**Kick-off: mobile base with cobot arm**

A start-up is automating small machine shops. It needs a wheeled robot with one arm that drives between benches, picks parts and carries them away. Its pilot customers are waiting, so the first units must go out without long-lead tooling. Plan for 50 a year.

**Work**
- Hold a 4.6 kg part in the gripper at full stretch.
- Pick from above on a 900 mm bench, 300 mm in from the edge, with the robot's front at that edge.
- Arm joints reach 80°/s.
- Carry 200 N on board, including the users' storage case (216 x 142 mm base).

**Driving**
- 0.9 m/s indoors, on floors with traces of cutting oil.
- 1:12 ramps and 5 mm sills.
- Four hours on a charge at a mean 250 W.
- The customers' 24 V dock has two contacts 34 mm apart, centred 40 mm above the floor.

**Limits**
- With the arm folded: 800 mm long, 650 mm wide, 1,450 mm high.
- 140 kg.

**People**
- It works beside them: it must notice legs on every side, and have a stop within reach from both sides.
- A stop brakes first, then cuts power (stop category 1). The arm must not drop.
- No cable outside the arm that could snag a sleeve.

**Fit and service**
- Tool face to ISO 9409-1-50-4-M6.
- One person changes the batteries with hand tools, leaving the arm in place.

**Money**
- Build cost at most €40,000 a unit; tooling at most €20,000 in the first year.

We assemble and test in house and have a small machine shop. Local suppliers cover castings, forgings, machining, sheet metal, plastics, rubber, printing and electronics; standard components come from catalogues.

The designer's answer:

## What the bench and the load ask

The gripper points down at the bench. From wrist axis to fingertip is 245 mm, so the wrist stands at 900 + 245 = 1,145 mm. With 350 and 307 mm links and the shoulder at 916 mm, the wrist reaches √(657² − 229²) = 616 mm out. The robot's front is 261 mm ahead of the shoulder, which leaves 355 mm over the bench.

At full stretch the part lies 878 mm from the shoulder:

- part: 4.6 × 9.81 × 0.878 = 40 N m
- gripper: 1.4 × 9.81 × 0.793 = 11 N m
- the arm's own weight: about 41 N m

That is 92 N m at axis 2. The same sum gives about 43 N m at axis 3 and 12.6 N m at axis 5.

## Main choices

| Choice | Alternative | Why it loses |
|---|---|---|
| Two body tiers | One tier | The shoulder drops 282 mm, and √(657² − 511²) − 261 leaves 152 mm over the bench |
| Three ball modules, two crossing drives in each | Six separate joint units | Twice the housings to machine and seal |
| Sprung drive wheels between four castors | Rigid wheels | At a ramp's foot they hang 8 mm clear |
| Upright ball guide for each drive | Rocker arm | With a pivot 98 mm behind and 91 mm up, 114 N of traction shifts the wheel load by 114 × 91 / 98 = 106 N |
| Lithium batteries, about 10 kg, with 19 kg of steel as ballast | Two 12 V, 50 Ah lead batteries | Cheaper, and heavy enough by themselves, but too weak for four hours once they age |

## Keeping it upright

The arm stands 95 mm ahead of the middle and the batteries 66 mm behind it, with a 19 kg steel bar under the floor below them. The arm's 19 kg gives 17.7 N m forward, the 29 kg of batteries and bar 18.8 N m back.

Sideways, the castors pivot 158 mm out and the sprung wheels take 380 N. With the arm stretched to the side, (1,144 − 380) × 0.158 − 92 leaves about 29 N m. That is for an arm at rest: a hand that leans on the gripper with 29 / (0.878 − 0.158) = 40 N lifts the far castors. Straight ahead it is worse: the front castors trail back to 162 mm, and the gripper and part, 95 mm ahead of the middle, take 5 N m beyond that surplus. There (1,144 − 380) × 0.162 − 92 − 5 leaves about 27 N m, and 27 / (0.095 + 0.878 − 0.162) = 33 N lifts the rear castors. All four castors must stand further out, endwise and sideways; how far is to be worked out for a stop in mid-move and a person leaning on the arm. Their plates already reach the lower floor's edge, so floor and covers must grow with them, within the 88 mm of length and 90 mm of width left, and it may cost wheel travel. The lower floor is 6 mm steel, which keeps weight low; the upper one is aluminium.

## Six joint drives of one construction

Each drive is a cartridge: frameless motor, hollow shaft in two ball bearings, brake, encoder and strain-wave gear. The gear's crossed-roller bearing carries the link. The ring is the output, so the reductions are 161 and 101. I take 70% efficiency.

| Axes | Greatest load, N m | Gear rated / peak, N m | Motor needs at gear's rating / gives, N m | Brake at joint, N m |
|---|---|---|---|---|
| 1, 2 | 92 | 108 / 176 | 0.96 / 1.25 | 161 |
| 3, 4 | 43 | 47 / 92 | 0.42 / 0.42 | 81 |
| 5 | 12.6 | 14 / 36 | 0.20 / 0.25 | 18 |
| 6 | none with the part centred | 7 / 19 | 0.10 / 0.25 | 18 |

The elbow's gear would not do at the shoulder: 47 N m against 92. Each brake holds the load and, friction in the gear aside, slips before the gear's peak. With friction the shoulder's slips only at about 161 / 0.7 = 230 N m, so the gears' limit for single shocks is to be checked.

Sixteen M4 screws on a 76 mm circle join the shoulder's output to the upper arm. At a friction of 0.15 the peak asks 176 / (16 × 0.038 × 0.15) = 1.9 kN of clamp from each.

## Wheels that keep their grip

At a ramp's foot, driving forward, the castors touch 162 mm ahead of the drive wheels and 226 mm behind. The wheel must drop 162/12 × 226/388 = 7.9 mm, so the guide allows 9 mm each way.

A spring of about 3.6 N/mm, compressed by 35 mm, gives 125 N. With the drive's own weight each wheel presses with 190 N, and still with about 160 N at the ramp's foot. With part and deck load, 147 kg on the ramp asks 120 N plus some 29 N of rolling drag. Two wheels at a friction of 0.6 give 193 N there. The 149 N take 5.6 N m a wheel; the gearmotors give 12.

## Processes for 50 a year

The tooling limit rules out die casting and injection moulding. Patterns, one forming tool and a small rubber mould remain.

| Pieces | Material | Process and what it asks |
|---|---|---|
| Foot, upper arm, forearm | A356 | Sand casting; 1.5° draft on the arm links, machined seats |
| Module housings | 6061-T6 | Milled from five sides, with angled holes for the shells' screws |
| Motor housings, end shields, flanges | 6061-T6 | Turned |
| Rotor shafts | C45 | Turned, bearing seats ground |
| Ball shells, arm caps | PA12 | Powder printed, no tool |
| Four end covers | ABS | Thermoformed on one tool; the lower pair gets extra holes |
| Chassis floor, battery and scanner sheet parts | S235 | Laser-cut, folded where needed, zinc plated |
| Decks | 6061-T6 | Laser-cut, drilled, tapped |
| Posts, scanner docks | 6061-T6 | Sawn bar |
| Ballast | S235 | Sawn bar, drilled, zinc plated |
| Treads | NBR | Vulcanised on the rims; stands oil |

Gears, motors, brakes, bearings, gripper, scanners, castors, latches and controls are bought.

## Wires through the joints, and stopping

One bundle of eight wires, 4.9 mm thick, runs through a tube in each hollow shaft as far as the wrist; a thinner one goes on to the gripper. The main bundle is tied on both sides of every joint it passes, so it twists along the tube and not at its plugs. Each drive's board sits on its module's housing, under the shell.

Two safety scanners on opposite corners see 275° each. A scanner or stop button makes the drives brake for 0.5 s; then two contactors in series cut motor power, and the brakes close. The scanners come off with their covers and find their aim again on two pins.

## Assembly and service

1. Build and test the six cartridges, then screw two into each module.
2. Fit posts, wheel drives, castors, ballast and batteries to the chassis floor.
3. Add the middle deck, upper tier and top deck, and wire them.
4. Join the arm's modules and links, running the bus as they go together, and mount it on the top deck. Then fit the gripper, and close shells and caps.
5. Fit covers and wheels.

For a battery change both lower covers come off their latches, and their scanners are unplugged; the front opening gives access to the strap's front nut. With the leads, strap, rear rod and rear chock removed, the 5 kg blocks slide out at the rear.

## Check against the brief

| Target | Verdict |
|---|---|
| 50 a year, no long-lead tooling | Not shown: the processes suit it, but hours for 300 cartridges a year and lead times for patterns, forming tool and mould are to be worked out |
| 4.6 kg at full stretch | Met on rated torque at shoulder and wrist: 92 of 108 and 12.6 of 14 N m. Not yet shown at the elbow: 43 of 47 N m, and 0.38 of 0.42 at its motor, rest on an estimated weight and the 70%; weigh the arm and measure a warm joint. The rubber pads hold 2 × 100 × 0.7 = 140 N on dry parts, for 45 N of weight; grip on oily parts is to be tested |
| 300 mm over a 900 mm bench | Met: 355 mm, and still 311 mm if the castors' move brings the front 44 mm forward |
| 80°/s | To be tested; laid out for 90°/s, where the shoulder needs an estimated 20.6 V of the 21.0 V a low battery leaves |
| 200 N on board, with the case | Met: midway in the 450 mm between posts it bends a 142 mm strip of the 12 mm deck to 7 N/mm², of about 240; the case stands over four stops and is not latched |
| 0.9 m/s | Met: 800°/s on a 150 mm wheel is 1.05 m/s |
| Oil traces | NBR treads; grip to be tested, since the sums assume 0.6 |
| 1:12 ramp | Met at that friction: 9 mm of travel for 7.9; castors moved more than about 25 mm endwise need more |
| 5 mm sill | Missed from rest: the front castors ask about 220 N of 228 at 112 kg, but about 250 N at 122 kg, so it needs larger castors, or a run-up with the deck loaded or empty, which is to be tested |
| Four hours at 250 W | Met: the lithium blocks hold 2 × 12.8 × 50 = 1,280 Wh for the 1,000 Wh asked, and 1,024 Wh when a fifth is lost; their life and the dock's charging voltage are to be checked. Lead blocks of the same size give about 85% of their 1,200 Wh over four hours, 1,020 Wh, and ageing soon takes that below 1,000; larger ones do not fit between the gearmotors |
| Dock contacts | Spacing and height met: 34 mm apart, 40 mm up; they sit about 41 mm behind the nose, so the dock has to reach under it. The customers must tell us whether theirs does; if not, the contact carrier moves forward |
| 800 x 650 x 1,450 mm | Met: 712 x 560 x 1,300 mm |
| 140 kg | Met by estimate: 112 kg budgeted, about 122 kg when the pieces are added up |
| Legs seen on every side | Missed for a person lying down, whom the scan plane passes over; standing legs are to be tested |
| Upright beside people | Missed: with the arm stretched ahead, a hand that leans on the gripper with 33 N lifts the rear castors; the castors' new places are to be worked out |
| Stops on both sides | Met: one button on each side, 610 and 622 mm above the floor |
| Stop category 1, arm holds | Missed down a ramp, where power goes before the robot stands; the safety controller's delay must grow. On the level, and for the arm, to be tested |
| Arm's touch on people | Not shown: its speed and force limits are to be worked out to ISO/TS 15066 and measured |
| No outside cables on the arm | Met: all run inside, and the gripper connects through contacts in its adapter |
| ISO tool face | Met: four M6 on a 50 mm circle, 63 mm outside, 31.5 mm bore |
| One-person battery change | Met |
| €40,000 and €20,000 | Not costed, so parts and tools must be priced before release; sand castings, printed shells and the shared cover tool serve them, while the lithium batteries add to the build cost |

Trade-offs I accept, all but the first two:

- The scan plane lies 247 to 290 mm above the floor, and passes over anything lower, including a person lying down. Both scanners must hang upside down and 13 mm lower, which brings the plane to between 157 and 200 mm, so that it meets a body 200 mm thick; this changes their posts, docks and the lower covers' holes, and the scanner must be a type that may hang so. Turned over, their sockets face the scanner posts, so a new way for plugs and cables is to be worked out too.
- A hard stop in reverse can lift the front castors, so the wheel controller brakes at 2 m/s² at most. From 0.9 m/s, on a level floor and without deck load, that takes 0.45 s of the 0.5 s before power is cut. Down a 1:12 ramp with part and deck load, grip leaves only (228 + 29 − 120) / 147 = 0.93 m/s²; as drawn, the wheels' brakes must finish that stop, after about 1 s in all. The delay before power is cut must outlast it, and the scanners' fields must be long enough for it.
- The encoders sit on the motor shafts, so gear wind-up is not measured.
- With this gripper, axis 5 meets the forearm at an estimated 127°, so software stops it at 120°. The furthest reach over the bench asks 110°.
- The elbow motors have no spare torque at their gears' rating.

The model that follows still has the high scanners, the short and narrow castor stance and the 0.5 s delay. All three must change before its release.

design.py (build123d, millimetres) builds the pieces and their assembly, and ends with product, the parts list, where each made piece names the folder of its shop programs. Its other words: bodies: what moves as one, the first standing still; joins: how the copies of a body hold; joints: a tree, each at 0 in the pose drawn; stops: copies that meet at the end of a range; couples: gears, screws, belts and cables; rolls: how it runs on the floor; springs: their two ends; order: each copy with the way it comes from, and how far; show: about six seconds of the product at work; along: threaded on before the wire is fixed; carries: the load of its use; yearly: how many are made in a year; spec: the ratings, loads, sizes and flows of such a product; drives: what moves each axis; tools: tool points with their payload; harnesses: wires and cables with their ends, holds and runs, cut to length. Part 1 of 5:

FILE: design.py
"""Mobile manipulator: a six-axis arm of three two-axis ball modules on a two-tier differential-drive platform."""
import math
from bisect import bisect
from collections import defaultdict
from functools import cache
from itertools import accumulate

from build123d import *


# ---- Threads and fits
PITCH = {2: 0.4, 2.5: 0.45, 3: 0.5, 4: 0.7, 5: 0.8, 6: 1, 8: 1.25}
TAP_DRILL = {2: 1.6, 2.5: 2.05, 3: 2.5, 4: 3.3, 5: 4.2, 6: 5, 8: 6.8}
CLEAR = {2: 2.4, 2.5: 2.9, 3: 3.4, 4: 4.5, 5: 5.5, 6: 6.6, 8: 9}
HEAD = {2: 3.8, 2.5: 4.5, 3: 5.5, 4: 7, 5: 8.5, 6: 10, 8: 13}  # ISO 4762
SINK = 2.24  # ISO 10642: head over thread diameter
PLAY = 0.04  # off a pilot's diameter
CLOSE = 0.01  # at the pilots of a strain wave gear, which must run true within 0.02
BOND = 0.06  # off a bonded diameter
SEAM = 0.4  # between covers

# ---- Arm: lengths, pose and ranges
ARM_X = 95
SHOULDER_HEIGHT, UPPER_ARM, FOREARM, HAND = 260, 350, 307, 84
POSE = (0, 27.5, 117.5, 0, 35, 0)
LIMIT = (170, 145, 135, 170, 120, 179)  # at 127 degrees of axis 5 the gripper meets the forearm
AXIS_SPEED = 90

# ---- All modules
AIR_GAP, GEAR_EFFICIENCY = 0.4, 0.7
SHIELD_LIP, SHIM_T, SHIM_STEP, END_PLAY = 1.2, 0.8, 0.05, 0.02  # the shim behind the rear bearing is chosen to leave the shaft this play, and less than one step more
GEAR_SCREWS, HALF_STEP, GEAR_SPIGOT, SEAL_GAP = 8, 22.5, 2.5, 0.5
DOWEL, DOWEL_DEPTH = 3, 5
DOWEL_SEAT = DOWEL - 0.02  # reamed in each flange for a press fit
DOWEL_HEAD, DOWEL_LAND, DOWEL_FLANK = DOWEL_DEPTH - 0.5, 0.8, 30  # the diamond head that slips into the gear: length, width of its lands, half angle of its flanks
OUTPUT_T, HUB_FLOOR = 5, 6  # output flange, and the floor of the link on it
LIP, LIP_W = 2.5, 4  # section of the lip seals
SHELL_WALL, SHELL_FLOOR = 2.5, 2
SEAM_SCREWS = (35, 105)  # degrees behind the crown
HOUSING_BACK, HOUSING_CORNER, HOUSING_BLEND, CHEEK_TOP = 10, 9, 4, 16
LEAD_SLOT = 9
BOARD_L, BOARD_W, BOARD_T, BOARD_CORNER, BOARD_LIFT = 76, 62, 1.6, 8, 4
GAP_PAD, GAP_PAD_X, TRANSISTOR_H = (13, 19, 4), 3, 0.8  # it is squeezed on to all six transistors of the bridge, and leads their heat into the housing
BOARD_HOLES = [(x, y) for x in (-29, 0) for y in (-14.5, 14.5)]
BOARD_SOCKETS = dict(J1=(22, 24), J2=(22, -24), J3=(31, 0), J4=(19.4, -13.4), J5=(19.2, 11.4))  # bus in and out, motor, brake, encoder
BRIDGE_W, BRIDGE_T, BRIDGE_Z, TONGUE, TONGUE_HEAD = 6, 3, -5.6, (12, 4), (2, 7)  # the bar behind the housing, and the tongues on it to which the bus is tied


class Module:
    """One ball: its shells, its housing and its two drives of one size. A drive's z runs from the housing's face toward the output."""

    def __init__(self, **sizes):
        self.sizes = sizes
        self.__dict__.update(sizes)
        self.gear = sizes.get("gear", self.name)
        self.top = self.flange + self.gear_len  # the gear's output face
        self.seat = self.top + OUTPUT_T  # where the link lies
        self.tube_top = self.top + sizes.get("tube_rise", OUTPUT_T + HUB_FLOOR - 1)
        self.wave_z = self.nose - self.wave_pilot
        self.wave_t = self.top - 2 - self.wave_z
        self.wave_web = self.nose + self.small + 0.5  # under its screws' heads
        self.wave_pcd = (self.front[0] + self.bore) / 2
        self.gear_pilot = self.gear_d - 22
        self.output_bore = self.flex_d + 2
        self.boss = self.tube_d + 10
        self.hub_pocket = self.output_pcd + HEAD[self.screw] + 2.5
        self.stack_top = -1 - self.winding
        self.stack_end = self.stack_top - self.stack
        self.barrel_end = self.stack_end - self.winding - 3
        self.shield_end = self.barrel_end - self.rear[2]
        self.roll_depth = self.shield_room - self.shield_end
        self.shield_pcd = (self.barrel + self.stator_d) / 2
        self.brake_end = self.shield_end - self.brake_len
        self.brake_pcd = self.brake_d - 2 * self.small - 2
        self.tail = self.rear[0] - 1  # the shaft under brake and encoder
        self.flats = self.tail - 1
        self.shaft_end = self.brake_end - 5
        self.code_d = self.tail + 9
        self.reader_x = self.code_d / 2 + 3.5
        self.lead_x = (self.brake_d + self.barrel) / 4
        self.tube_end = self.shaft_end - 4
        self.bridge_x = (self.barrel / 2 + self.cheek) / 2
        self.phase_amps = round(self.amps * self.rated / (GEAR_EFFICIENCY * (self.ratio + 1) * self.torque), 1)  # the crest, which one phase carries while the joint holds its rated torque


SHOULDER = Module(
    name="Shoulder", ball=165, neck=120, neck_root=129, neck_end=129, neck_blend=6, shell_screws=((-14, 70), (-14, 107)),
    pitch_face=56, roll_face=114, cheek=51, ring=14, waist=51, roof=28, shield_room=4,  # housing
    size=25, ratio=160, rated=108, peak=176, gear_d=110, gear_pcd=102, gear_ring=22, gear_len=29, flex_d=63, tube_seal=(30, 5), nose=20, wave_pilot=3,  # gear
    output_d=85, output_pcd=76, output_screws=16, screw=4, gear_screw=35, link_screw=18, small=2.5, shield_screw=(3, 12),
    stator_d=70, stack=18, winding=5, gap_d=51, rotor_bore=30, slots=18, torque=1.25, amps=19,  # motor
    flange=4, barrel=84, front=(30, 42, 7), rear=(25, 37, 7), shim=(32, 36.8), seal=(37, 4), bore=20, tube_d=18, tube_wall=1,
    brake_d=60, brake_len=14, brake_torque=1, brake_screw=16,
    grams=dict(gear=720, output=400, wave=130, stack=190, windings=110, rotor=130, brake=190, disc=25, shim=1.6))
ELBOW = Module(
    name="Elbow", ball=146, neck=111, neck_root=123, neck_end=100, neck_blend=40, shell_screws=((20, 98),),
    pitch_face=52, roll_face=104, cheek=43, ring=12, waist=47, roof=28, shield_room=4,  # housing
    size=20, ratio=160, rated=47, peak=92, gear_d=90, gear_pcd=84, gear_ring=19, gear_len=25.5, flex_d=51, tube_seal=(25, 5), nose=16.5, wave_pilot=3,  # gear
    output_d=70, output_pcd=62, output_screws=16, screw=3, gear_screw=30, link_screw=16, small=2.5, shield_screw=(3, 12),
    stator_d=50, stack=14, winding=4, gap_d=35, rotor_bore=26, slots=18, torque=0.42, amps=7,  # motor
    flange=4, barrel=64, front=(25, 37, 7), rear=(20, 32, 7), shim=(27, 31.8), seal=(32, 4), bore=15, tube_d=14, tube_wall=0.5,
    brake_d=48, brake_len=14, brake_torque=0.5, brake_screw=16,
    grams=dict(gear=420, output=250, wave=75, stack=75, windings=45, rotor=42, brake=120, disc=15, shim=1.4))
WRIST = Module(
    name="Wrist", ball=128, neck=75, neck_root=84, neck_end=84, neck_blend=6, shell_screws=((-22.5, 49.5), (22.5, 49.5)),
    pitch_face=48, roll_face=54.5, cheek=34.5, ring=10, waist=39, roof=31, shield_room=8,  # housing
    size=14, ratio=100, rated=14, peak=36, gear_d=70, gear_pcd=64, gear_ring=17, gear_len=23.5, flex_d=35, tube_seal=(20, 3), nose=10.5, wave_pilot=2.5,  # high-torque gear
    output_d=50, output_pcd=43, output_screws=8, screw=3, gear_screw=25, link_screw=16, small=2, shield_screw=(2, 8),
    stator_d=50, stack=8, winding=3.5, gap_d=35, rotor_bore=17, slots=18, torque=0.25, amps=4.8,  # motor
    flange=3, barrel=58, front=(20, 27, 4), rear=(15, 21, 4), shim=(18, 20.8), seal=(25, 3), bore=11, tube_d=10, tube_wall=0.5,
    brake_d=38, brake_len=10, brake_torque=0.18, brake_screw=12,
    grams=dict(gear=235, output=130, wave=45, stack=45, windings=35, rotor=35, brake=55, disc=6, shim=0.5))
TOOL_RECESS = 6  # ISO 9409-1-50-4-M6
FLAT_GEAR = 17.5  # axis 6 carries no weight moment, and takes the flat gear of the same size
TOOL_T = HAND - WRIST.roll_face - WRIST.flange - FLAT_GEAR
HAND_DRIVE = Module(**WRIST.sizes | dict(gear="Hand", rated=7, peak=19, gear_ring=12, gear_len=FLAT_GEAR, gear_screw=20, tube_rise=TOOL_T - TOOL_RECESS, grams=dict(gear=180, output=90, wave=30)))
MODULES = (SHOULDER, ELBOW, WRIST)
BEARINGS = {(30, 42, 7): "61806", (25, 37, 7): "61805", (20, 32, 7): "61804", (20, 27, 4): "61704", (15, 21, 4): "61702"}

# ---- Foot
FOOT_H, FOOT_TOP_D, FOOT_CONE_D, FOOT_FLANGE_D, FOOT_FLANGE_T = 122, 128, 164, 182, 13
FOOT_PCD, FOOT_BOLTS, FLUTE_D, FLUTE_Z = 154, 6, 17, 8
FOOT_MOUTH, FOOT_BELLY, FOOT_ROOM = (116, 15), (124, 22), 110  # its inside: diameter and height, and under the floor
FOOT_BORE, FOOT_SET_Z = 118, 115
FOOT_SEAT = SHOULDER_HEIGHT - SHOULDER.roll_face - SHOULDER.seat
FOOT_FLOOR = 8
COLLAR_H, COLLAR_SPIGOT = 17, 12
PLATE_D, PLATE_T, PLATE_PCD, PLATE_Z = 131, 3, 123, 5  # connector plate
SOCKET = (44, 18, 56)  # its feed-through: length, width, screws apart

# ---- Upper arm: x from the shoulder's axis, z outward from the balls' centres
ARM_R = (62, 52)
ARM_PARTING, ARM_BELLY, ARM_BELLY_R = 86, 66, 16
ARM_CROWN = (126, 118)  # over each hub
ARM_EDGE = [(0, 0), (0.4, 0.25), (1.5, 0.5), (4.2, 0.7), (9, 0.84), (17, 0.94), (28, 0.985), (40, 1)]  # inset, share of the crown
CAST_WALL, DRAFT = 4.5, 1.5
WAY_SILL, WAY_ROOF = 2, 2.5  # the cable's cored way out of a hub keeps so far from the screws' seat and from the cap's
RECESS = (168, 118, 54, 12, 3)  # middle, length, width, corner, depth
CAP_SEAT = (117, 111)
CAP_TIP, CAP_POINT, CAP_TIP_R = (77, 59), 31, 14  # from the hub; half angle off square; radius
CAP_SCREWS = ([(x, s * y) for x, y in ((48, 41), (-40, 28)) for s in (-1, 1)], [(UPPER_ARM + 25, s * 32) for s in (-1, 1)])
CAP_FLOOR, CAP_BOSS = 1.5, 12  # under a screw's head, and round its thread

# ---- Forearm: rows of x from the elbow's axis, inner and outer z, half width, fullness
FOREARM_ROOT = 116
FOREARM_ROWS = [(FOREARM_ROOT, -50, 50, 50, 2), (140, -51, 55, 51, 2), (162, -51, 69, 52, 2.1), (180, -45, 83, 53, 2.2), (194, -28, 92, 51, 2.4),
                (204, -3, 97, 48, 2.6), (213, 24, 100, 46, 2.9), (225, 44, 104, 44, 3.3), (248, 52, 109, 42, 3.8), (280, 52, 110, 42, 4), (FOREARM + 42, 52, 110, 42, 4)]
FOREARM_ROOM = [(140, -42, 42, 42, 2), (152, -42, 51, 43, 2), (164, -43, 64, 46, 2.1), (177, -39, 75, 47, 2.2), (189, -24, 83, 46, 2.4), (199, 1, 89, 44, 2.6),
                (208, 28, 92, 41, 2.9), (222, 49, 95, 38, 3.3), (246, 57, 97, 36, 3.8), (286, 57, 97, 35, 4)]
FOREARM_FACE, WRIST_SKIRT_R = 102, 40.5
WRIST_HUB_Z = WRIST.pitch_face + WRIST.seat + HUB_FLOOR  # the seat of the hub's screws
PLUG_WAY_W, PLUG_WAY_X = 20, 37  # the slot under the cap that passes a Micro-Fit 2x4 plug pair: its width, and from the hub to the middle of its end
ROOT_FLANGE_T, ROOT_SCREWS = 12, (-90, -54, -18, 18, 54, 90)  # degrees from the inner side
RING_H, RING_SPIGOT = 4, 5
WRIST_CAP = [(4, 0, 34), (-22, 16, 16), (-32, 0, 18), (-22, -16, 16)]  # circles of its outline
WRIST_CAP_EDGE = [(0, 0), (0.3, 2), (1.5, 3.6), (5, 4.8), (11, 5.5)]
WRIST_CAP_SCREWS = [(x, s * y) for x, y in ((24, 20), (-28, 24)) for s in (-1, 1)]

# ---- Hand
TOOL_D, TOOL_PCD, TOOL_BORE, TOOL_PIN = 63, 50, 31.5, 6  # ISO 9409-1-50-4-M6
ADAPTER_D, ADAPTER_T, ADAPTER_BORE, ADAPTER_SKIRT, ADAPTER_FLOOR = 82, 12, 24, 6, 5
GRIPPER, GRIPPER_SPIGOT = (112, 80, 80), 2
CONTACTS_T, CONTACT_PINS, CONTACT_PIN = 6, 12, (2, 1.5)  # the block in the adapter's bore, its pins' circle and their size
GRIPPER_SCREWS = [(x, y) for x in (-12, 12) for y in (-32, 32)]
JAW_X, JAW_W, JAW_D, JAW_STROKE = 43.5, 18, 24, 34
FINGER_L, FINGER_T, FINGER_BASE, FINGER_FLOOR = 68, 7, 17, 10
FINGER_PAD = (48, 22, 2)  # oil-proof rubber: at a friction of 0.7 the jaws hold 140 N
FINGER_SCREWS = [(-4, y) for y in (-6, 6)]

# ---- Platform
FLOOR_Z, FLOOR_T, POST_H, DECK_T, BAND_H = 120, 6, 236, 12, 28
FLOOR_TOP = FLOOR_Z + FLOOR_T
TIER = FLOOR_T + POST_H + DECK_T + BAND_H
MID_DECK_Z = FLOOR_TOP + POST_H
DECK_TOP = MID_DECK_Z + TIER + DECK_T
DECK_L, DECK_W, DECK_R, DECK_EDGE = 396, 504, 36, 1
POST, POST_X, PANEL_Y = 30, 140, 240
POSTS = [(sx * POST_X, sy * (PANEL_Y - POST / 2)) for sx in (-1, 1) for sy in (-1, 1)]
PANEL_W, PANEL_T, PANEL_SCREW_Z = 304, 3, (55, POST_H - 55)
NOSE, COVER_R, COVER_EDGE, COVER_Y, COVER_DRAFT = 297, 286, 114, 251, 3
COVER_DROP, COVER_WALL, COVER_SLOPE, COVER_BLEND, COVER_CREASE, SLOPE_X = 5.5, 3, 32, 16, 6, 197
COVER_H = COVER_DROP + POST_H - 0.5
COVER_X = NOSE - COVER_R  # the axis of its round
LUG_ANGLES, LUG_R, LUG_W, LUG_H = (-14, 14), 270, 24, 18
BAND_INSET, BAND_T, SPACER_W, BAND_BAR, BAND_BAR_H = 3, 3, 44, 12, 25
TIER_BOLTS = [(x, y) for x in (-90, 90) for y in (-224, 224)]
BAR_X, BAR_SCREW_Y = DECK_L / 2 - BAND_INSET - BAND_T - BAND_BAR / 2, 150
WINDOW = (140, 56, 170)  # cable ways between the tiers: x, length, width
TRIM_L, TRIM_LEG, TRIM_T = 136, 6, 1.5  # edge trim in them
LATCH_X, LATCH_Z, LATCH_ANGLE, LATCH_W, LATCH_SWING = 101, 23, 22, 22, 100
LATCH_LIFT = COVER_Y - PANEL_Y - PANEL_T
LEVER_PIVOT, BAIL_PIVOT, BAIL_REACH = (5, 0, LATCH_LIFT + 6), (-6, 0, LATCH_LIFT + 4.5), 24  # the bail's pull passes under the lever's pivot, and keeps it shut
LATCH_RIVETS, CATCH_RIVETS = [(-30, y) for y in (-6, 6)], [(30, y) for y in (-6, 6)]

# ---- Controls: x, and height on the panel
BUTTON_HOLE = 22.3  # IEC 60947-5-1
STOP_AT, UPPER_BUTTONS = (-3, 202), [(47, 202), (97, 202)]
FAR_STOP_AT = (0, 214)
SELECTOR_AT, SELECTOR, SELECTOR_BODY, SELECTOR_SCREWS = (47, 143), (96, 55), (76, 45, 42), (88, 40)
LOWER_BUTTONS, KEY_AT = [(-15 + 30 * k, 151) for k in range(4)], (99, 173)
DISPLAY_AT, DISPLAY_VIEW, DISPLAY_HOLES = (29, 196), (76, 25), (93, 55)
PANEL_BOARD_AT, PANEL_BOARD, PANEL_BOARD_HOLES, STANDOFF_H, STANDOFF_D = (-76, 150), (70, 90), (62, 82), 9, 5
PANEL_SOCKETS = dict(J1=(19, 37), J2=(18, -37), J3=(-29, 26), J4=(6, 37), J5=(-29, -24))  # supply, bus, display, light band, buttons

# ---- Running gear
WHEEL_D, WHEEL_W, RIM_D, WHEEL_FACE = 150, 28, 120, 280
TREAD_GROOVES, TREAD_GROOVE, TREAD_SLANT = 40, (18, 3, 3.5), 30  # in each shoulder: count; length, width and depth; degrees off the radius
WHEEL_PCD, WHEEL_SCREWS, WEB_T, DISH = 38, 6, 5, 7
AXLE_D, KEY_W, KEY_L, KEY_TOP, HUB_D, HUB_FLANGE_D, HUB_FLANGE_T, HUB_PILOT = 17, 5, 25, 10.8, 30, 48, 8, 27  # DIN 6885
# Each drive rides upright on a ball guide, so that neither traction nor braking changes its wheel's load.
# The wheel controller stops at 2 m/s2 and the brakes give 8 N m: all four castors stay down, either way.
SLIDE_Y, SLIDE_T, SLIDE_TRAVEL = 224, 20, 9  # up and down; the foot of a 1:12 ramp takes 8
SLIDE_TOP = FLOOR_Z - SLIDE_TRAVEL
GUIDE_X, GUIDE_Z, GUIDE_RAIL, GUIDE_PITCH, GUIDE_FLOOR = 70, 195, (134, 20, 17.5), 60, 9  # profile rail 20
CARRIAGE, CARRIAGE_HOLES, CARRIAGE_Z = (77.5, 44, 30), (36, 32), 180
PILLAR, PILLAR_SCREWS = (40, 30), [(-11, 0), (11, 0)]  # the bar of the guide posts and scanner posts
STOP_PIN = (-98, 91)  # the slide's heel lands on it when the wheel hangs free
PIN_D, PIN_L, PIN_THREAD, PIN_NECK, PIN_RELIEF, PIN_HEAD = 8, 30, 11, (4.58, 2.6), 2, (13, 5.5)  # ISO 7379
CLEVIS_L, CLEVIS_H, CLEVIS_CHEEK, CLEVIS_BACK = 48, 48, 7.8, 15
MOTOR_AT, MOTOR_D, MOTOR_PILOT, MOTOR_PCD = (-53, 98), 160, 42, 58
GLAND_AT = (52, -SLIDE_T - 86)  # its mouth: from the motor's axis, and from the slide's face
SPRING_D, SPRING_WIRE, SPRING_COILS, SPRING_FREE = 22, 2.5, 15, 95  # 125 N as fitted, and 190 N on the wheel
SPRING_BLOCK, SPRING_POCKET = (56, 30, 49), 45
SPRING_L = FLOOR_TOP + SPRING_POCKET - SLIDE_TOP
GROMMETS, GROMMET_BORE, GROMMET_HOLE, GROMMET_D, GROMMET_BARB = [(147, -61), (147, 61)], 28, 32, 35, 0.5  # the gearmotors' plugs pass them
CASTORS = [(x, y) for x in (-194, 194) for y in (-158, 158)]
CASTOR_D, CASTOR_W, CASTOR_H, CASTOR_TRAIL, CASTOR_PLATE, CASTOR_HOLES = 75, 25, 100, 32, 60, 46
CHARGER_X, CARRIER, CARRIER_L = 240, 60, 54
CHARGER_HOLE, CHARGER_BUSH = 18, (14, 21, 1.5)  # the way of the charger's leads, and its bush: bore, collar and its height

# ---- Scanners
SCANNER_ANGLE, SCANNER_Z, SCANNER_W, SCANNER_BACK, SCANNER_GAP = 35, 150, 104, 58, 8
BACK_PLATE_T, BRACKET_T, BRACKET_Z, BRACKET_EAR = 5, 3, 66, 20
BRACKET_SIDE, BACK_PLATE_TOP = [(0, 0), (80, 0), (80, 11), (25, 38), (0, 38)], (26, 80)
BACK_PLATE_SCREWS, SCANNER_SCREWS, EAR_SCREWS = (14, 64), [(22, 12), (56, 12)], [(13, 9), (13, 29)]
SLEEVE_D, SLEEVE_L = 16, 4  # they take the screws' squeeze off the cover
DOCK_W, DOCK_H, DOCK_Z, DOCK_PINS, DOCK_PIN, DOCK_PIN_L = 25, 100, 80, (10, 90), 8, 15  # the block by which a scanner finds its post again
PLUG_AT = (-36, SCANNER_W / 2 + 8, 20)
SCANNER_SOCKETS, SOCKET_HOLE = dict(safety=(-33, 48), data=(-33, 20)), 20  # M12, in its back

# ---- Box
BOX, BOX_AT, BOX_STOPS = (216, 142, 143), (-72, -169), (170, 60)

# ---- Supply and controls
BATTERY, POLES = (165, 197, 170), [(60, 75), (60, -75)]
BATTERY_X, BATTERY_GAP, BUMPER_D = -66, 6, 20  # the pair stands behind the middle, and balances the arm together with the ballast
BALLAST, BALLAST_GRIP = (270, 150, 60), 49.5  # a 19 kg bar under the floor, clear of castors and gearmotors; what its screws clamp
TRAY_T, TRAY_L, TRAY_W, TRAY_LIP, ROD_X = 2, 388, BATTERY[1], 16, 184
STRAP, WASHER = (TRAY_L, 40, 5), (6.4, 12, 1.6)  # ISO 7089
CHOCK, CHOCK_T, CHOCK_SCREW_Y, CHOCK_PLAY = (28, 80, 30), 3, 26, 3  # the end stops slide so far each way, to suit the blocks
RAIL_AT, RAIL_L = (0, -70), 200  # EN 60715, 35 x 7.5
RAIL_ROW, END_STOP = 158, (9.5, 44, 32)  # the units stand side by side between two end stops
AERIAL_AT = (-252, -70)
DECK_TIES = {"main feed": (140, 125, 90), "relay return": (118, 110, 90), "key near": (95, -130, 90), "key middle": (95, -15, 90), "key far": (95, 100, 90),
             "wheel enable": (179, -60, 0), "wheel bus": (179, -36, 0), "charger": (179, -12, 0), "wheel supply": (179, 12, 0), "far safety": (179, 36, 0), "far data": (179, 60, 0),
             "near safety": (-179, -12, 0), "near data": (-179, -36, 0), "panel supply": (-118, -115, 90), "panel bus": (-139, -115, 90), "light band": (-160, -115, 90)}  # x, y, turn
FLOOR_TIES = {"charger low": (238, 55, 90)}
TOP_TIES = {"arm socket": (155, 35, 0), "feed rear": (-5, -40, 0), "feed front": (140, -40, 0), "near scanner top": (-50, -72, 0), "far stop": (5, 70, 90)}
TIE_MOUNTS = {"Small tie mount": (10, 3.6), "Large tie mount": (19, 4.6)}


class Unit:
    """A bought box: its size, where it stands, and its sockets as name: (x, y, plug, length, width), all on top."""

    def __init__(self, size, at, turn=0, rail=False, **ports):
        self.size, self.rail, self.ports = size, rail, ports
        self.place = Pos(*at) * Rot(0, 0, turn)
        self.ears = [] if rail else [(s * (size[0] / 2 + 6), 0) for s in (-1, 1)]


UPPER_TOP = FLOOR_TOP + TIER
STUD, POWER, SIGNAL = ("ring M6", 12, 12), ("ferrule", 20, 12), ("pluggable 3.81 2", 11, 12)
POLE_PORTS = dict(feed=(0, 28, *POWER), load=(0, -28, *POWER), coil=(0, 0, "pluggable 3.81 4", 18, 12))
UNITS = {
    "Main fuse": Unit((60, 44, 24), (74, 129, FLOOR_TOP), feed=(18, -9, *STUD), load=(-18, -9, *STUD), charge=(0, 13, *POWER)),
    "Isolator": Unit((66, 44, 52), (142, 160, FLOOR_TOP), 90, feed=(-20, 4, *STUD), load=(20, 4, *STUD), key=(-8, -13, *SIGNAL), minus=(14, -13, *SIGNAL)),
    "Wheel controller": Unit((150, 56, 36), (194, 0, FLOOR_TOP), 90, near=(-56, 12, "Mini-Fit 2x5", 24, 12), far=(56, 12, "Mini-Fit 2x5", 24, 12), power=(20, 12, *POWER),
                             enable=(-8, 12, "pluggable 3.81 3", 14, 12), bus=(-30, -12, "pluggable 3.81 3", 14, 12)),
    "Fuse block": Unit((150, 60, 34), (0, 50, UPPER_TOP), plus=(64, 14, *STUD), minus=(-64, 14, *STUD), drives=(12, -20, *POWER), returns=(-30, -20, *POWER), charge=(52, -20, *POWER),
                       computer=(0, 20, *SIGNAL), safety=(30, 20, "pluggable 3.81 4", 18, 12), panel=(-58, -20, *SIGNAL), relay=(44, 0, *SIGNAL)),
    "Computer": Unit((190, 100, 62), (0, 152, UPPER_TOP), power=(0, -34, *SIGNAL), arm=(55, -34, "pluggable 3.81 3", 14, 12), wheels=(80, -34, "pluggable 3.81 3", 14, 12),
                     radio=(-70, 20, "USB-A", 18, 10), safety=(30, -34, "RJ45", 17, 16), near=(-70, -30, "RJ45", 17, 16), far=(70, 20, "RJ45", 17, 16),
                     panel=(-40, -34, "pluggable 3.81 3", 14, 12)),
    "Brake chopper": Unit((130, 56, 48), (214, 0, UPPER_TOP), 90, feed=(-40, 0, "ferrule", 38, 12), wheels=(0, 0, *POWER), arm=(40, 0, "ferrule", 38, 12)),
    "Radio": Unit((80, 50, 26), (-218, 60, UPPER_TOP), 90, data=(24, 0, "USB-C", 14, 8), aerial=(-26, 0, "SMA", 8, 8)),
    "First contactor": Unit((45, 78, 82), (RAIL_AT[0] - 11.5, RAIL_AT[1], UPPER_TOP), rail=True, **POLE_PORTS),
    "Second contactor": Unit((45, 78, 82), (RAIL_AT[0] - 56.5, RAIL_AT[1], UPPER_TOP), 180, rail=True, **POLE_PORTS),
    "Safety controller": Unit((68, 100, 100), (RAIL_AT[0] + 45, RAIL_AT[1], UPPER_TOP), rail=True, power=(0, 42, "pluggable 3.81 4", 18, 12), data=(22, 40, "RJ45", 17, 16),
                              arm=(-22, 42, "pluggable 3.81 2", 11, 12), wheels=(22, -40, "pluggable 3.81 3", 14, 12),
                              first=(-22, 14, "pluggable 3.81 4", 18, 12), second=(-22, -4, "pluggable 3.81 4", 18, 12), far=(14, 16, "ferrule", 34, 8), near=(14, -2, "ferrule", 34, 8),
                              stop=(-22, -40, "pluggable 3.81 4", 18, 12), far_stop=(-22, -22, "pluggable 3.81 4", 18, 12),
                              buttons=(22, -22, "pluggable 3.81 4", 18, 12), mode=(0, -22, "pluggable 3.81 4", 18, 12)),
}

UP, DOWN = (Align.CENTER, Align.CENTER, Align.MIN), (Align.CENTER, Align.CENTER, Align.MAX)


# ---- Sketches and features that many pieces share
def polar(r, degrees):
    return r * math.cos(math.radians(degrees)), r * math.sin(math.radians(degrees))


def circle_of(pcd, count, z=0, start=0):
    return [(*polar(pcd / 2, start + 360 * k / count), z) for k in range(count)]


def corners(length, width, x=0, y=0):
    return [(x + sx * length / 2, y + sy * width / 2) for sx in (-1, 1) for sy in (-1, 1)]


def level(points, z):
    return [(x, y, z) for x, y in points]


def half_section(*points):
    """The half section of a turned piece through (diameter, z); a third number chamfers that corner."""
    spots, path = [Vector(p[0] / 2, p[1]) for p in points], []
    for k, (point, spot) in enumerate(zip(points, spots)):
        path += [spot + (spots[(k + side) % len(spots)] - spot).normalized() * point[2] for side in (-1, 1)] if len(point) > 2 else [spot]
    with BuildSketch(Plane.XZ) as sketch:
        with BuildLine():
            Polyline(*path, close=True)
        make_face()
    return sketch.sketch


def ring_section(bore, outside, z0, z1, edge=0.3):
    return half_section((bore, z0, edge), (outside, z0, edge), (outside, z1, edge), (bore, z1, edge))


def wrapped(circles, inset=0):
    """The outline drawn taut round circles (x, y, r), given anticlockwise."""
    normals = [math.degrees(math.atan2(b[1] - a[1], b[0] - a[0]) - math.acos((a[2] - b[2]) / math.dist(a[:2], b[:2]))) for a, b in zip(circles, circles[1:] + circles[:1])]
    on = lambda circle, angle: Vector(circle[:2]) + Vector(polar(circle[2] - inset, angle))
    with BuildSketch() as sketch:
        with BuildLine():
            for k, circle in enumerate(circles):
                come, go = normals[k - 1], normals[k]
                ThreePointArc(on(circle, come), on(circle, come + (go - come) % 360 / 2), on(circle, go))
                Line(on(circle, go), on(circles[(k + 1) % len(circles)], go))
        make_face()
    return sketch.sketch


def drilled(places, d, depth):
    with Locations(*places):
        Cylinder(d / 2, depth, align=DOWN, mode=Mode.SUBTRACT)


def tapped(places, m, depth):
    """Blind threads, with the tap drill's run-out under them."""
    drilled(places, m, depth)
    drilled(places, TAP_DRILL[m], depth + 2 * PITCH[m])


def countersunk(places, m, depth):
    drilled(places, CLEAR[m], depth)
    with Locations(*places):
        Cone(0, SINK * m / 2, SINK * m / 2, align=DOWN, mode=Mode.SUBTRACT)


def opened(places, d, height):
    """Room above a face: a counterbore or a pocket, from its floor."""
    with Locations(*places):
        Cylinder(d / 2, height, align=UP, mode=Mode.SUBTRACT)


def frame(origin, x, z):
    return Plane(origin=origin, x_dir=x, z_dir=z).location


def radial(r, degrees, z):
    """A place on a cylinder about z that looks outward."""
    return frame((*polar(r, degrees), z), (0, 0, 1), (*polar(1, degrees), 0))


def outline_at(x, y0, y1, z0, z1, n, mid, slope):
    """The outline across X at x: y0 to y1 wide at height mid, z0 to z1 high. n: 2 an ellipse, 3 full, 6 nearly square; (above, below) if they differ. Both halves lean in from mid by slope, the draft."""
    y, half, edges = (y0 + y1) / 2, (y1 - y0) / 2, []
    for high, power in zip((z1 - mid, z0 - mid), n if isinstance(n, tuple) else (n, n)):
        lean = min(slope * abs(high), 0.6 * half)
        turns = [k * math.pi / 400 for k in range(401)]
        rise = [abs(math.sin(t)) ** (2 / power) if 0 < k < 400 else 0 for k, t in enumerate(turns)]
        fine = [Vector(x, y + (half - lean * r) * math.copysign(abs(math.cos(t)) ** (2 / power), math.cos(t)), mid + high * r) for t, r in zip(turns, rise)]
        run = [0, *accumulate((b - a).length for a, b in zip(fine, fine[1:]))]
        spots = [(bisect(run, s := run[-1] * k / 12) - 1, s) for k in range(1, 12)]
        points = [fine[0], *(fine[i] + (fine[i + 1] - fine[i]) * ((s - run[i]) / (run[i + 1] - run[i])) for i, s in spots), fine[-1]]
        ways = [Vector(0, -lean, way * high).normalized() * (run[-1] / 12) for way in (1, -1)]
        edges.append(Edge.make_spline(points, ways, parameters=list(range(13)), scale=False))
    return Wire(edges)


def even(rows):
    """Rows at even steps, on curves that pass through the given ones and never overshoot them: a loft through uneven sections bulges."""
    flat = [(*r[:5], *(r[5] if isinstance(r[5], tuple) else (r[5], r[5])), r[6]) for r in rows]
    steps = [math.hypot(b[0] - a[0], max(abs(v - u) for u, v in zip(a[1:5], b[1:5]))) for a, b in zip(flat, flat[1:])]
    rates = [[(v - u) / h for u, v in zip(a, b)] for a, b, h in zip(flat, flat[1:], steps)]
    slopes = [rates[0], *([2 * p * q / (p + q) if p * q > 0 else 0 for p, q in zip(a, b)] for a, b in zip(rates, rates[1:])), rates[-1]]
    out, count = [], min(max(round(sum(steps) / 15), 20), 40)
    for i in range(count):
        s, k = i * sum(steps) / (count - 1), 0
        while k < len(steps) - 1 and s > steps[k]:
            s, k = s - steps[k], k + 1
        t, h = s / steps[k], steps[k]
        r = [(1 + 2 * t) * (1 - t) ** 2 * a + t * (1 - t) ** 2 * h * p + t * t * (3 - 2 * t) * b + t * t * (t - 1) * h * q for a, b, p, q in zip(flat[k], flat[k + 1], slopes[k], slopes[k + 1])]
        out.append((*r[:5], (r[5], r[6]), r[7]))
    return out


def flowing(rows, barrel=0):
    """A smooth solid along x through rows (x, z0, z1, half width, fullness), drafted from y = 0; it may end in a barrel about z."""
    if barrel:
        x, z0, z1, half, n = rows[-1]
        slim = lambda f: (z1 - z0) * 0.65 * (1 - f) ** 4
        rows = rows[:-1] + [(x - barrel * (1 - math.sqrt(1 - f * f)), z0 + slim(f), z1 - slim(f), half * f, n) for f in (1, 0.99, 0.97, 0.93, 0.87, 0.8, 0.7, 0.6, 0.5, 0.4, 0.3, 0.2, 0.12)]
    rows = even([(x, z0, z1, -half, half, n, 0) for x, z0, z1, half, n in rows])
    near = [(rows[max(k - 1, 0)], rows[min(k + 1, len(rows) - 1)]) for k in range(len(rows))]
    steep = [min(math.hypot(1, max(abs(b[1] - a[1]), abs(b[2] - a[2])) / (b[0] - a[0])), 4) for a, b in near]
    return Solid.make_loft([Plane.XZ * outline_at(*row, math.tan(math.radians(DRAFT)) * s) for row, s in zip(rows, steep)])


# ---- Drives
def gear_holes(m, z):
    return circle_of(m.gear_pcd, GEAR_SCREWS, z, HALF_STEP)


def output_holes(m, z):
    return circle_of(m.output_pcd, m.output_screws, z, 180 / m.output_screws)


def dowel_hole(m, z):
    return [(m.output_pcd / 2, 0, z)]


def wave_holes(m, z):
    return circle_of(m.wave_pcd, 4, z, 45)


def shield_holes(m, z):
    return circle_of(m.shield_pcd, 4, z, 45)


def brake_holes(m, z):
    return circle_of(m.brake_pcd, 3, z, 60)


def reader_holes(m, z):
    return [(m.reader_x - 0.5, y, z) for y in (-7, 7)]


def from_behind(points):
    return [Pos(*p) * Rot(180, 0, 0) for p in points]


def make_motor_housing(m):
    hub, hub_top, barrel, pilot = m.front[1] + 6, m.front[2] + SEAL_GAP + m.seal[1], m.barrel - PLAY, m.gear_pilot - CLOSE
    seat, relief = m.stator_d + BOND, m.stator_d - 2
    with BuildPart() as housing:
        revolve(half_section((seat, m.barrel_end, 0.4), (barrel, m.barrel_end, 0.5), (barrel, 0), (m.gear_d, 0, 0.3), (m.gear_d, m.flange, 0.3), (pilot, m.flange),
                             (pilot, m.flange + GEAR_SPIGOT, 0.3), (hub, m.flange + GEAR_SPIGOT), (hub, hub_top, 0.5), (m.seal[0], hub_top, 0.4), (m.seal[0], m.front[2]),
                             (m.front[1], m.front[2]), (m.front[1], 0, 0.4), (relief, 0), (relief, m.stack_top), (seat, m.stack_top)), Axis.Z)
        drilled(gear_holes(m, m.flange), CLEAR[m.screw], m.flange)
        tapped(from_behind(shield_holes(m, m.barrel_end)), m.shield_screw[0], 6.5)
    return housing.part


def make_rotor_shaft(m):
    collar, seat, rear = m.front[0] + 2.5, m.rotor_bore - BOND, m.barrel_end + 2
    with BuildPart() as shaft:
        revolve(half_section((m.bore, m.shaft_end, 0.3), (m.tail - BOND, m.shaft_end, 0.3), (m.tail - BOND, m.shield_end + 1), (m.rear[0], m.shield_end + 1, 0.3), (m.rear[0], rear),
                             (m.rear[0] + 1.6, rear), (m.rear[0] + 1.6, rear + 1), (seat, rear + 2), (seat, m.stack_top + 1), (collar, m.stack_top + 1), (collar, 0),
                             (m.front[0], 0), (m.front[0], m.nose, 0.3), (m.bore, m.nose, 0.3)), Axis.Z)
        with Locations(*[(0, s * (m.flats / 2 + 2), m.shield_end) for s in (-1, 1)]):  # the brake disc's two flats
            Box(m.tail, 4, m.shield_end - m.shaft_end, align=DOWN, mode=Mode.SUBTRACT)
        tapped(wave_holes(m, m.nose), m.small, 4.5)
    return shaft.part


def make_end_shield(m):
    inner, spigot, outside, lip = m.barrel_end + 2, m.stator_d + BOND - PLAY, m.barrel - 0.5, m.rear[1] - 3
    with BuildPart() as shield:
        revolve(half_section((lip, m.shield_end, 0.3), (outside, m.shield_end, 0.4), (outside, m.barrel_end), (spigot, m.barrel_end), (spigot, inner, 0.4),
                             (m.rear[1], inner, 0.4), (m.rear[1], m.shield_end + SHIELD_LIP), (lip, m.shield_end + SHIELD_LIP)), Axis.Z)
        with BuildSketch(Plane.XY.offset(inner)):  # the motor's leads pass here
            with Locations((m.stator_d / 2 - 5 + 15, 0)):
                RectangleRounded(30, LEAD_SLOT, 3.5)
        extrude(amount=m.shield_end - inner, mode=Mode.SUBTRACT)
        drilled(shield_holes(m, m.barrel_end), CLEAR[m.shield_screw[0]], m.rear[2])
        drilled(brake_holes(m, inner), m.small, inner - m.shield_end)
    return shield.part


def make_shim_ring(m):
    """The wave generator pulls the shaft rearward as it drives, and forward as it brakes. This ring leads the first thrust into the end shield; the motor housing takes the second."""
    with BuildPart() as shim:
        with BuildSketch(Plane.XY.offset(m.shield_end + SHIELD_LIP)):
            Circle(m.shim[1] / 2)
            Circle(m.shim[0] / 2, mode=Mode.SUBTRACT)
        extrude(amount=SHIM_T)
    return shim.part


def make_output_flange(m):
    pilot, boss, top, bore = m.output_bore - PLAY, m.boss - PLAY, OUTPUT_T + HUB_FLOOR - 1, m.tube_d + BOND
    with BuildPart() as flange:
        revolve(half_section((bore, -1.5, 0.3), (pilot, -1.5, 0.4), (pilot, 0), (m.output_d, 0, 0.4), (m.output_d, OUTPUT_T, 0.4), (boss, OUTPUT_T), (boss, top, 0.6), (bore, top, 0.5)), Axis.Z)
        drilled(output_holes(m, OUTPUT_T), CLEAR[m.screw], OUTPUT_T)
        drilled(dowel_hole(m, OUTPUT_T), DOWEL_SEAT, OUTPUT_T)
    return flange.part


def root_screws(r):
    """The screws round the forearm flange, whose x points to the forearm's outer side."""
    return [radial(r, 180 + angle, ROOT_FLANGE_T / 2) for angle in ROOT_SCREWS]


def make_forearm_flange():
    m = ELBOW
    pilot, outside, bore = m.output_bore - PLAY, m.gear_d - PLAY, m.tube_d + BOND
    with BuildPart() as flange:
        revolve(half_section((bore, -1.5, 0.3), (pilot, -1.5, 0.4), (pilot, 0), (outside, 0, 0.4), (outside, ROOT_FLANGE_T, 0.8), (bore, ROOT_FLANGE_T, 1.5)), Axis.Z)
        drilled(output_holes(m, ROOT_FLANGE_T), CLEAR[m.screw], ROOT_FLANGE_T)
        opened(output_holes(m, OUTPUT_T), 6.2, ROOT_FLANGE_T)
        drilled(dowel_hole(m, ROOT_FLANGE_T), DOWEL_SEAT, ROOT_FLANGE_T)
        tapped(root_screws(m.gear_d / 2), 4, 7)
    return flange.part


def make_tool_flange():
    """ISO 9409-1-50-4-M6."""
    m = HAND_DRIVE
    pilot, bore, floor = m.output_bore - PLAY, m.tube_d + BOND, TOOL_T - TOOL_RECESS
    with BuildPart() as flange:
        revolve(half_section((bore, -1.5, 0.3), (pilot, -1.5, 0.4), (pilot, 0), (TOOL_D - PLAY, 0, 0.4), (TOOL_D - PLAY, TOOL_T, 0.6), (TOOL_BORE, TOOL_T, 0.5),
                             (TOOL_BORE, floor), (bore, floor, 0.3)), Axis.Z)
        drilled(output_holes(m, TOOL_T), CLEAR[m.screw], TOOL_T)
        opened(output_holes(m, OUTPUT_T), 6.2, TOOL_T)
        drilled(dowel_hole(m, TOOL_T), DOWEL_SEAT, TOOL_T)
        drilled(circle_of(TOOL_PCD, 4, TOOL_T, 45), 6, TOOL_T)
        drilled([(-TOOL_PCD / 2, 0, TOOL_T)], TOOL_PIN, TOOL_T)
    return flange.part


def make_diamond_pin(length):
    """It clocks a flange on its gear and leaves the centring to the pilot. The origin is the head's root, and x points away from the drive's axis."""
    head, top, slope = DOWEL - PLAY, length - DOWEL_HEAD, math.tan(math.radians(DOWEL_FLANK))
    tip = (math.sqrt(head ** 2 - DOWEL_LAND ** 2) + DOWEL_LAND / slope) / 2
    with BuildPart() as pin:
        revolve(half_section((0, -DOWEL_HEAD), (head, -DOWEL_HEAD, 0.5), (head, 0), (DOWEL, 0), (DOWEL, top, 0.4), (0, top)), Axis.Z)
        with BuildSketch():
            Circle(DOWEL)
            Polygon((tip * slope, 0), (0, tip), (-tip * slope, 0), (0, -tip), align=None, mode=Mode.SUBTRACT)
        extrude(amount=-DOWEL_HEAD, mode=Mode.SUBTRACT)
    return pin.part


def make_cable_tube(m):
    with BuildPart() as tube:
        with BuildSketch(Plane.XY.offset(m.tube_end)):
            Circle(m.tube_d / 2)
            Circle(m.tube_d / 2 - m.tube_wall, mode=Mode.SUBTRACT)
        extrude(amount=m.tube_top - m.tube_end)
    return tube.part


def make_tube_bush(m):
    """It keeps the wires off the rim of the tube, which lines the spinning shaft."""
    z, bore, plug = m.tube_end, m.tube_d / 2 + 2, m.tube_d - 2 * m.tube_wall
    with BuildPart() as bush:
        revolve(half_section((bore, z - 1, 0.8), (m.tube_d, z - 1, 0.3), (m.tube_d, z), (plug, z), (plug, z + 4, 0.4), (bore, z + 4, 0.5)), Axis.Z)
    return bush.part


def make_gear_flexspline(m):
    """The hat-shaped flexspline with the outer ring of the crossed roller bearing."""
    z, race, recess = m.flange, m.output_d + 0.6, m.flange + GEAR_SPIGOT + 0.3
    with BuildPart() as gear:
        revolve(half_section((m.gear_pilot, z, 0.3), (m.gear_d, z, 0.3), (m.gear_d, z + m.gear_ring, 0.3), (race, z + m.gear_ring), (race, recess + 1.2), (m.flex_d + 1.4, recess + 1.2),
                             (m.flex_d + 1.4, m.top - 2), (m.flex_d, m.top - 2), (m.flex_d, recess), (m.gear_pilot, recess)), Axis.Z)
        drilled(gear_holes(m, z + m.gear_ring), CLEAR[m.screw], m.gear_ring)
    return gear.part


def make_gear_output(m):
    """The circular spline with the inner ring of the crossed roller bearing."""
    with BuildPart() as gear:
        revolve(ring_section(m.output_bore, m.output_d, m.flange + GEAR_SPIGOT + 1.8, m.top), Axis.Z)
        drilled(output_holes(m, m.top), m.screw, 9)
        drilled(dowel_hole(m, m.top), DOWEL, DOWEL_DEPTH)
    return gear.part


def make_wave_generator(m):
    z, well, pilot = m.wave_z, m.tube_seal[0], m.front[0] + CLOSE
    with BuildPart() as plug:
        revolve(half_section((m.bore, m.nose), (pilot, m.nose), (pilot, z, 0.3), (m.flex_d - 0.4, z, 0.5), (m.flex_d - 0.4, z + m.wave_t, 0.5), (well, z + m.wave_t, 0.3),
                             (well, m.wave_web), (m.bore, m.wave_web)), Axis.Z)
        drilled(wave_holes(m, m.wave_web), CLEAR[m.small], m.wave_web - m.nose)
    return plug.part


def make_stator(m):
    with BuildPart() as stack:
        revolve(ring_section(m.gap_d, m.stator_d, m.stack_end, m.stack_top), Axis.Z)
        with Locations((0, 0, m.stack_end)), PolarLocations(m.gap_d / 2, m.slots):
            Box(2.4, 1.2, m.stack, align=UP, mode=Mode.SUBTRACT)
    return stack.part


def make_windings(m):
    inner, outer, low = m.gap_d + 2.6, m.stator_d - 3.6, m.stack_end - m.winding
    with BuildPart() as coils:
        for z in (m.stack_top, low):
            revolve(ring_section(inner, outer, z, z + m.winding, 1), Axis.Z)
        with BuildSketch(Plane.XZ):  # the potted outlet of the three leads
            Polygon((outer / 2 - 2.2, low + 1), (outer / 2 - 2.2, m.shield_end + 0.3), (m.lead_x + 2, m.shield_end + 0.3), (m.lead_x + 2, m.barrel_end - 0.5),
                    (outer / 2 - 0.4, m.barrel_end - 0.5), (outer / 2 - 0.4, low + 1), align=None)
        extrude(amount=3, both=True)
    return coils.part


def make_rotor(m):
    with BuildPart() as rotor:
        revolve(ring_section(m.rotor_bore, m.gap_d - 2 * AIR_GAP, m.stack_end - 1, m.stack_top + 1), Axis.Z)
        with Locations((0, 0, m.stack_end - 1)), PolarLocations(m.gap_d / 2 - AIR_GAP, m.slots + 2):  # between the magnets
            Box(4, 0.5, m.stack + 2, align=UP, mode=Mode.SUBTRACT)
    return rotor.part


def make_brake(m):
    z, room = m.shield_end, m.brake_pcd - 4
    with BuildPart() as brake:
        revolve(half_section((m.tail + 5, z), (m.brake_d, z, 0.3), (m.brake_d, m.brake_end, 0.4), (m.tail + 5, m.brake_end), (m.tail + 5, z - 4), (room, z - 4), (room, z - 1.4), (m.tail + 5, z - 1.4)), Axis.Z)
        drilled(brake_holes(m, z), CLEAR[m.small], m.brake_len)
        drilled(from_behind(brake_holes(m, m.brake_end)), HEAD[m.small] + 0.4, m.small)
        opened(reader_holes(m, m.brake_end), 2, 4)
    return brake.part


def make_brake_disc(m):
    z, rim = m.shield_end, m.brake_pcd - 5
    with BuildPart() as disc:
        revolve(half_section((0, z - 1.6), (rim, z - 1.6), (rim, z - 3.8), (m.tail + 4, z - 3.8), (m.tail + 4, z - 8), (0, z - 8)), Axis.Z)
        with BuildSketch(Plane.XY.offset(z)):
            Circle(m.tail / 2)
            Rectangle(m.tail, m.flats + BOND, mode=Mode.INTERSECT)
        extrude(amount=-8, mode=Mode.SUBTRACT)
    return disc.part


def make_encoder_ring(m):
    with BuildPart() as ring:
        revolve(ring_section(m.tail, m.code_d, m.shaft_end, m.brake_end - 1), Axis.Z)
    return ring.part


def make_encoder_reader():
    with BuildPart() as reader:
        Box(6, 19, 2, align=DOWN)
        Box(6, 9, 5, align=DOWN)
        drilled([(-0.5, y, 0) for y in (-7, 7)], CLEAR[2], 2)
    return reader.part


def make_bearing_ring(size, outer):
    bore, outside, width = size
    wall = (outside - bore) / 4 - 0.15
    with BuildPart() as ring:
        revolve(ring_section(*((outside - 2 * wall, outside) if outer else (bore, bore + 2 * wall)), 0, width), Axis.Z)
        with Locations((0, 0, width / 2)):
            Torus((outside + bore) / 4, 0.6 * wall + 0.05 * outer, mode=Mode.SUBTRACT if outer else Mode.ADD)
    return ring.part


def make_seal(shaft, bore, width):
    with BuildPart() as seal:
        revolve(half_section((shaft + 1.6, 0), (bore, 0, 0.3), (bore, width, 0.3), (bore - 1.6, width), (bore - 1.6, 1), (shaft + 2.6, 1), (shaft + 1.4, width - 0.4), (shaft, width - 0.6), (shaft, width - 1.2)), Axis.Z)
    return seal.part


def make_shaft_seal(m):
    return make_seal(m.front[0], *m.seal)


def make_tube_seal(m):
    """It keeps the gear's grease out of the gap between shaft and cable tube, and so off brake and encoder."""
    return make_seal(m.tube_d, *m.tube_seal)


def make_lip_seal(m):
    return make_seal(m.gear_d, m.gear_d + 2 * LIP, LIP_W)

def make_drive_board():
    with BuildPart() as board:
        Box(BOARD_L, BOARD_W, BOARD_T, align=UP)
        chamfer(board.edges().filter_by(Axis.Z), BOARD_CORNER)
        drilled(level(BOARD_HOLES, BOARD_T), 2.7, BOARD_T)
    return board.part


def make_gap_pad():
    """Drawn as squeezed."""
    with BuildPart() as pad:
        Box(*GAP_PAD[:2], BOARD_LIFT - TRANSISTOR_H, align=DOWN)
    return pad.part


# ---- Modules: the origin is the ball's centre, the pitch drive works toward -y and the roll drive toward -z
def pitch_seat(m):
    return frame((0, -m.pitch_face, 0), (0, 0, 1), (0, -1, 0))


def roll_seat(m):
    return frame((0, 0, -m.roll_face), (*polar(1, 90 + HALF_STEP), 0), (0, 0, -1))


def board_seat(m, side):
    """A drive board's parts look toward the housing's cheek, and its sockets stand behind the housing."""
    return frame((side * (m.cheek + BOARD_LIFT + BOARD_T), 0, 0), (0, 1, 0), (-side, 0, 0))


BRIDGE_SEAT = frame((0, HOUSING_BACK, BRIDGE_Z), (1, 0, 0), (0, 1, 0))


def bridge_holes(m, z):
    return [(side * m.bridge_x, 0, z) for side in (-1, 1)]


def tongues(m):
    """The wires lie along a tongue's x, on its z."""
    rearward = lambda x: frame((x, -BRIDGE_W / 2, 0), (0, 0, 1), (0, -1, 0))
    return dict(pitch=rearward(0), roll=rearward(-9) if m is WRIST else frame((-14, 0, BRIDGE_T), (0, 1, 0), (0, 0, 1)))


def make_tie_bridge(m):
    with BuildPart() as bridge:
        with BuildSketch():
            SlotCenterToCenter(2 * m.bridge_x, BRIDGE_W)
        extrude(amount=BRIDGE_T)
        for tongue in tongues(m).values():
            with BuildSketch(Plane(tongue)):
                Rectangle(*TONGUE, align=(Align.MIN, Align.CENTER))
                with Locations((TONGUE[0], 0)):
                    RectangleRounded(*TONGUE_HEAD, 0.8)
            extrude(amount=-BRIDGE_T)
        drilled(bridge_holes(m, BRIDGE_T), CLEAR[2.5], BRIDGE_T)
    return bridge.part


def shell_screws(m, r, side=0):
    places = [radial(r, angle - 90, -depth) for angle, depth in m.shell_screws] + [radial(r, 90 + s * HALF_STEP, m.ring / 2 - m.roll_face) for s in (-1, 1)]
    return [p for p in places if p.position.X * side >= 0]


def seam_screws(m, x):
    return [frame((x, *polar(m.ball / 2 - 8, 90 - angle)), (0, 1, 0), (-1, 0, 0)) for angle in SEAM_SCREWS]


def ball_section(r, root, end, length, blend):
    """A ball with a neck under it."""
    z = -math.sqrt(r * r - root * root)
    with BuildSketch(Plane.XZ) as sketch:
        with BuildLine():
            ThreePointArc((0, r), (r, 0), (root, z))
            Polyline((root, z), (end, -length), (0, -length), (0, r))
        make_face()
        fillet(sketch.vertices().sort_by_distance((root, z, 0))[0], blend)
    return sketch.sketch


def housing_side(m):
    """What two steps leave of the housing, seen along x."""
    front, low = m.ring - m.pitch_face, m.ring - m.roll_face
    with BuildSketch(Plane.YZ) as sketch:
        Polygon((-m.pitch_face, -m.roll_face), (m.ball, -m.roll_face), (m.ball, low), (HOUSING_BACK, low), (HOUSING_BACK, m.roof), (front, m.roof), (front, m.ball), (-m.pitch_face, m.ball), align=None)
        fillet([sketch.vertices().sort_by_distance(p)[0] for p in ((HOUSING_BACK, low, 0), (front, m.roof, 0))], HOUSING_CORNER)
    return sketch.sketch


def housing_front(m):
    with BuildSketch() as sketch:
        Circle(max(m.gear_d / 2, math.hypot(m.cheek, CHEEK_TOP)))
        Rectangle(2 * m.cheek, m.ball, mode=Mode.INTERSECT)
        Rectangle(2 * m.cheek, m.roll_face, align=(Align.CENTER, Align.MAX))
    return sketch.sketch


def housing_section(m):
    """The housing fits the ball's inside, and is as wide as the gear in the neck."""
    r, ball = m.gear_d / 2, m.ball / 2 - SHELL_WALL - 1
    shoulder = (math.sqrt(ball ** 2 - m.waist ** 2), -m.waist)
    with BuildSketch(Plane.XZ) as sketch:
        with BuildLine():
            ThreePointArc((0, ball), (ball, 0), shoulder)
            Polyline(shoulder, (r, -m.waist), (r, -m.roll_face), (0, -m.roll_face), (0, ball))
        make_face()
        fillet(sketch.vertices().sort_by_distance((r, -m.waist, 0))[0], HOUSING_BLEND)
    return sketch.sketch


def make_module_housing(m):
    r = m.gear_d / 2
    with BuildPart() as housing:
        revolve(Rot(0, 0, 90) * housing_section(m), Axis.Z)
        extrude(housing_side(m), m.ball, both=True, mode=Mode.INTERSECT)
        with BuildSketch(Plane.XZ):  # the pitch ring and the two cheeks
            add(housing_front(m))
            with Locations((0, m.ring / 2 - m.roll_face)):
                Rectangle(m.ball, m.ring)
        extrude(amount=m.ball, both=True, mode=Mode.INTERSECT)
        for seat, depth in ((pitch_seat(m), m.pitch_face + HOUSING_BACK + HOUSING_CORNER), (roll_seat(m), m.roll_depth)):
            drilled([seat], m.barrel, depth)
            with Locations(seat):
                Cone(m.barrel / 2, m.barrel / 2 + 0.5, 0.5, align=DOWN, mode=Mode.SUBTRACT)
            tapped([seat * Pos(p) for p in gear_holes(m, 0)], m.screw, m.gear_screw - m.flange - m.gear_ring + 1.5)
        drilled([roll_seat(m)], m.brake_d + 6, m.roll_face - 12)
        tapped([board_seat(m, side) * p for side in (-1, 1) for p in from_behind(level(BOARD_HOLES, BOARD_T + BOARD_LIFT))], 2.5, 6.5)
        tapped([BRIDGE_SEAT * Pos(p) for p in bridge_holes(m, 0)], 2.5, 6.5)
        tapped(shell_screws(m, r), 3, 5.5)
    return housing.part


@cache
def ball_skin(m, wall=0):
    with BuildPart(mode=Mode.PRIVATE) as skin:
        revolve(Rot(0, 0, 90) * ball_section(m.ball / 2 - wall, m.neck_root / 2 - wall, m.neck_end / 2 - wall, m.neck, m.neck_blend + wall), Axis.Z)
    return skin.part


def make_shell(m, side):
    """One half of a ball's cover; the left one takes the heads of the screws across the seam."""
    r = m.gear_d / 2
    with BuildPart() as room:
        add(ball_skin(m, SHELL_WALL))
        opened(shell_screws(m, r, side), 9.5, m.ball / 4)
        drilled(seam_screws(m, -m.ball / 2), 9, m.ball)
    with BuildPart() as shell:
        add(ball_skin(m))
        add(room.part, mode=Mode.SUBTRACT)
        split(bisect_by=Plane.YZ.offset(side * SEAM / 2), keep=Keep.TOP if side > 0 else Keep.BOTTOM)
        with Locations(*seam_screws(m, side)):  # the bosses meet, and leave the seam even
            Cylinder(3.5, 2)
        opened([pitch_seat(m)], m.gear_d + 17, m.ball)
        opened(shell_screws(m, r - 1, side), CLEAR[3], m.ball)
        opened(shell_screws(m, r + SHELL_FLOOR, side), 6.5, m.ball)
        if side < 0:
            drilled(seam_screws(m, -3), CLEAR[3], 3)
            opened(seam_screws(m, -3), 6.2, m.ball)
        else:
            drilled(seam_screws(m, 0), 2.3, 9)
    return shell.part


# ---- Links
def plate_holes(z):
    return circle_of(PLATE_PCD, 3, z, 90)


def set_screws(r):
    return [radial(r, angle, FOOT_SET_Z) for angle in (-90, 90)]


def foot_section():
    under = FOOT_SEAT - FOOT_FLOOR
    return half_section((PLATE_D + 1, 0, 0.5), (FOOT_FLANGE_D, 0, 0.5), (FOOT_FLANGE_D, FOOT_FLANGE_T, 2), (FOOT_CONE_D, FOOT_FLANGE_T, 2), (FOOT_TOP_D, FOOT_H, 0.8),
                        (FOOT_BORE, FOOT_H, 0.6), (FOOT_BORE, FOOT_SEAT), (SHOULDER.boss, FOOT_SEAT, 0.6), (SHOULDER.boss, under), (FOOT_ROOM, under, 4),
                        FOOT_BELLY, FOOT_MOUTH, (FOOT_MOUTH[0], PLATE_Z), (PLATE_D + 1, PLATE_Z))


def make_foot():
    m = SHOULDER
    with BuildPart() as foot:
        revolve(foot_section(), Axis.Z)
        opened(circle_of(FOOT_PCD, FOOT_BOLTS, FLUTE_Z), FLUTE_D, FOOT_H)
        drilled(circle_of(FOOT_PCD, FOOT_BOLTS, FLUTE_Z), CLEAR[8], FLUTE_Z)
        drilled(output_holes(m, FOOT_SEAT), CLEAR[m.screw], FOOT_FLOOR)
        drilled(dowel_hole(m, FOOT_SEAT), DOWEL + 0.1, FOOT_FLOOR)
        tapped(from_behind(plate_holes(PLATE_Z)), 3, 7.5)
        opened(set_screws(FOOT_BORE / 2 - 1), 6, 12)
    return foot.part


def make_foot_collar():
    bore, seal, spigot = SHOULDER.gear_d + 2, SHOULDER.gear_d + 2 * LIP, FOOT_BORE - 2 * PLAY
    with BuildPart() as collar:
        revolve(half_section((bore, -COLLAR_SPIGOT, 0.4), (spigot, -COLLAR_SPIGOT, 0.6), (spigot, 0), (FOOT_TOP_D, 0, 0.8), (FOOT_TOP_D, COLLAR_H, 0.8), (seal, COLLAR_H, 0.5),
                             (seal, COLLAR_H - LIP_W - 1), (bore, COLLAR_H - LIP_W - 1)), Axis.Z)
    return collar.part


def make_connector_plate():
    with BuildPart() as plate:
        with BuildSketch():
            Circle(PLATE_D / 2)
            RectangleRounded(SOCKET[0] + 1, SOCKET[1] + 1, 1, mode=Mode.SUBTRACT)
        extrude(amount=PLATE_T)
        drilled(plate_holes(PLATE_T), CLEAR[3], PLATE_T)
        drilled([(s * SOCKET[2] / 2, 0, PLATE_T) for s in (-1, 1)], 3, PLATE_T)
    return plate.part


def make_arm_socket():
    with BuildPart() as socket:
        Box(SOCKET[0], SOCKET[1], 20)
        Box(SOCKET[2] + 8, SOCKET[1], 3, align=DOWN)
        drilled([(s * SOCKET[2] / 2, 0, 0) for s in (-1, 1)], CLEAR[3], 3)
    return socket.part
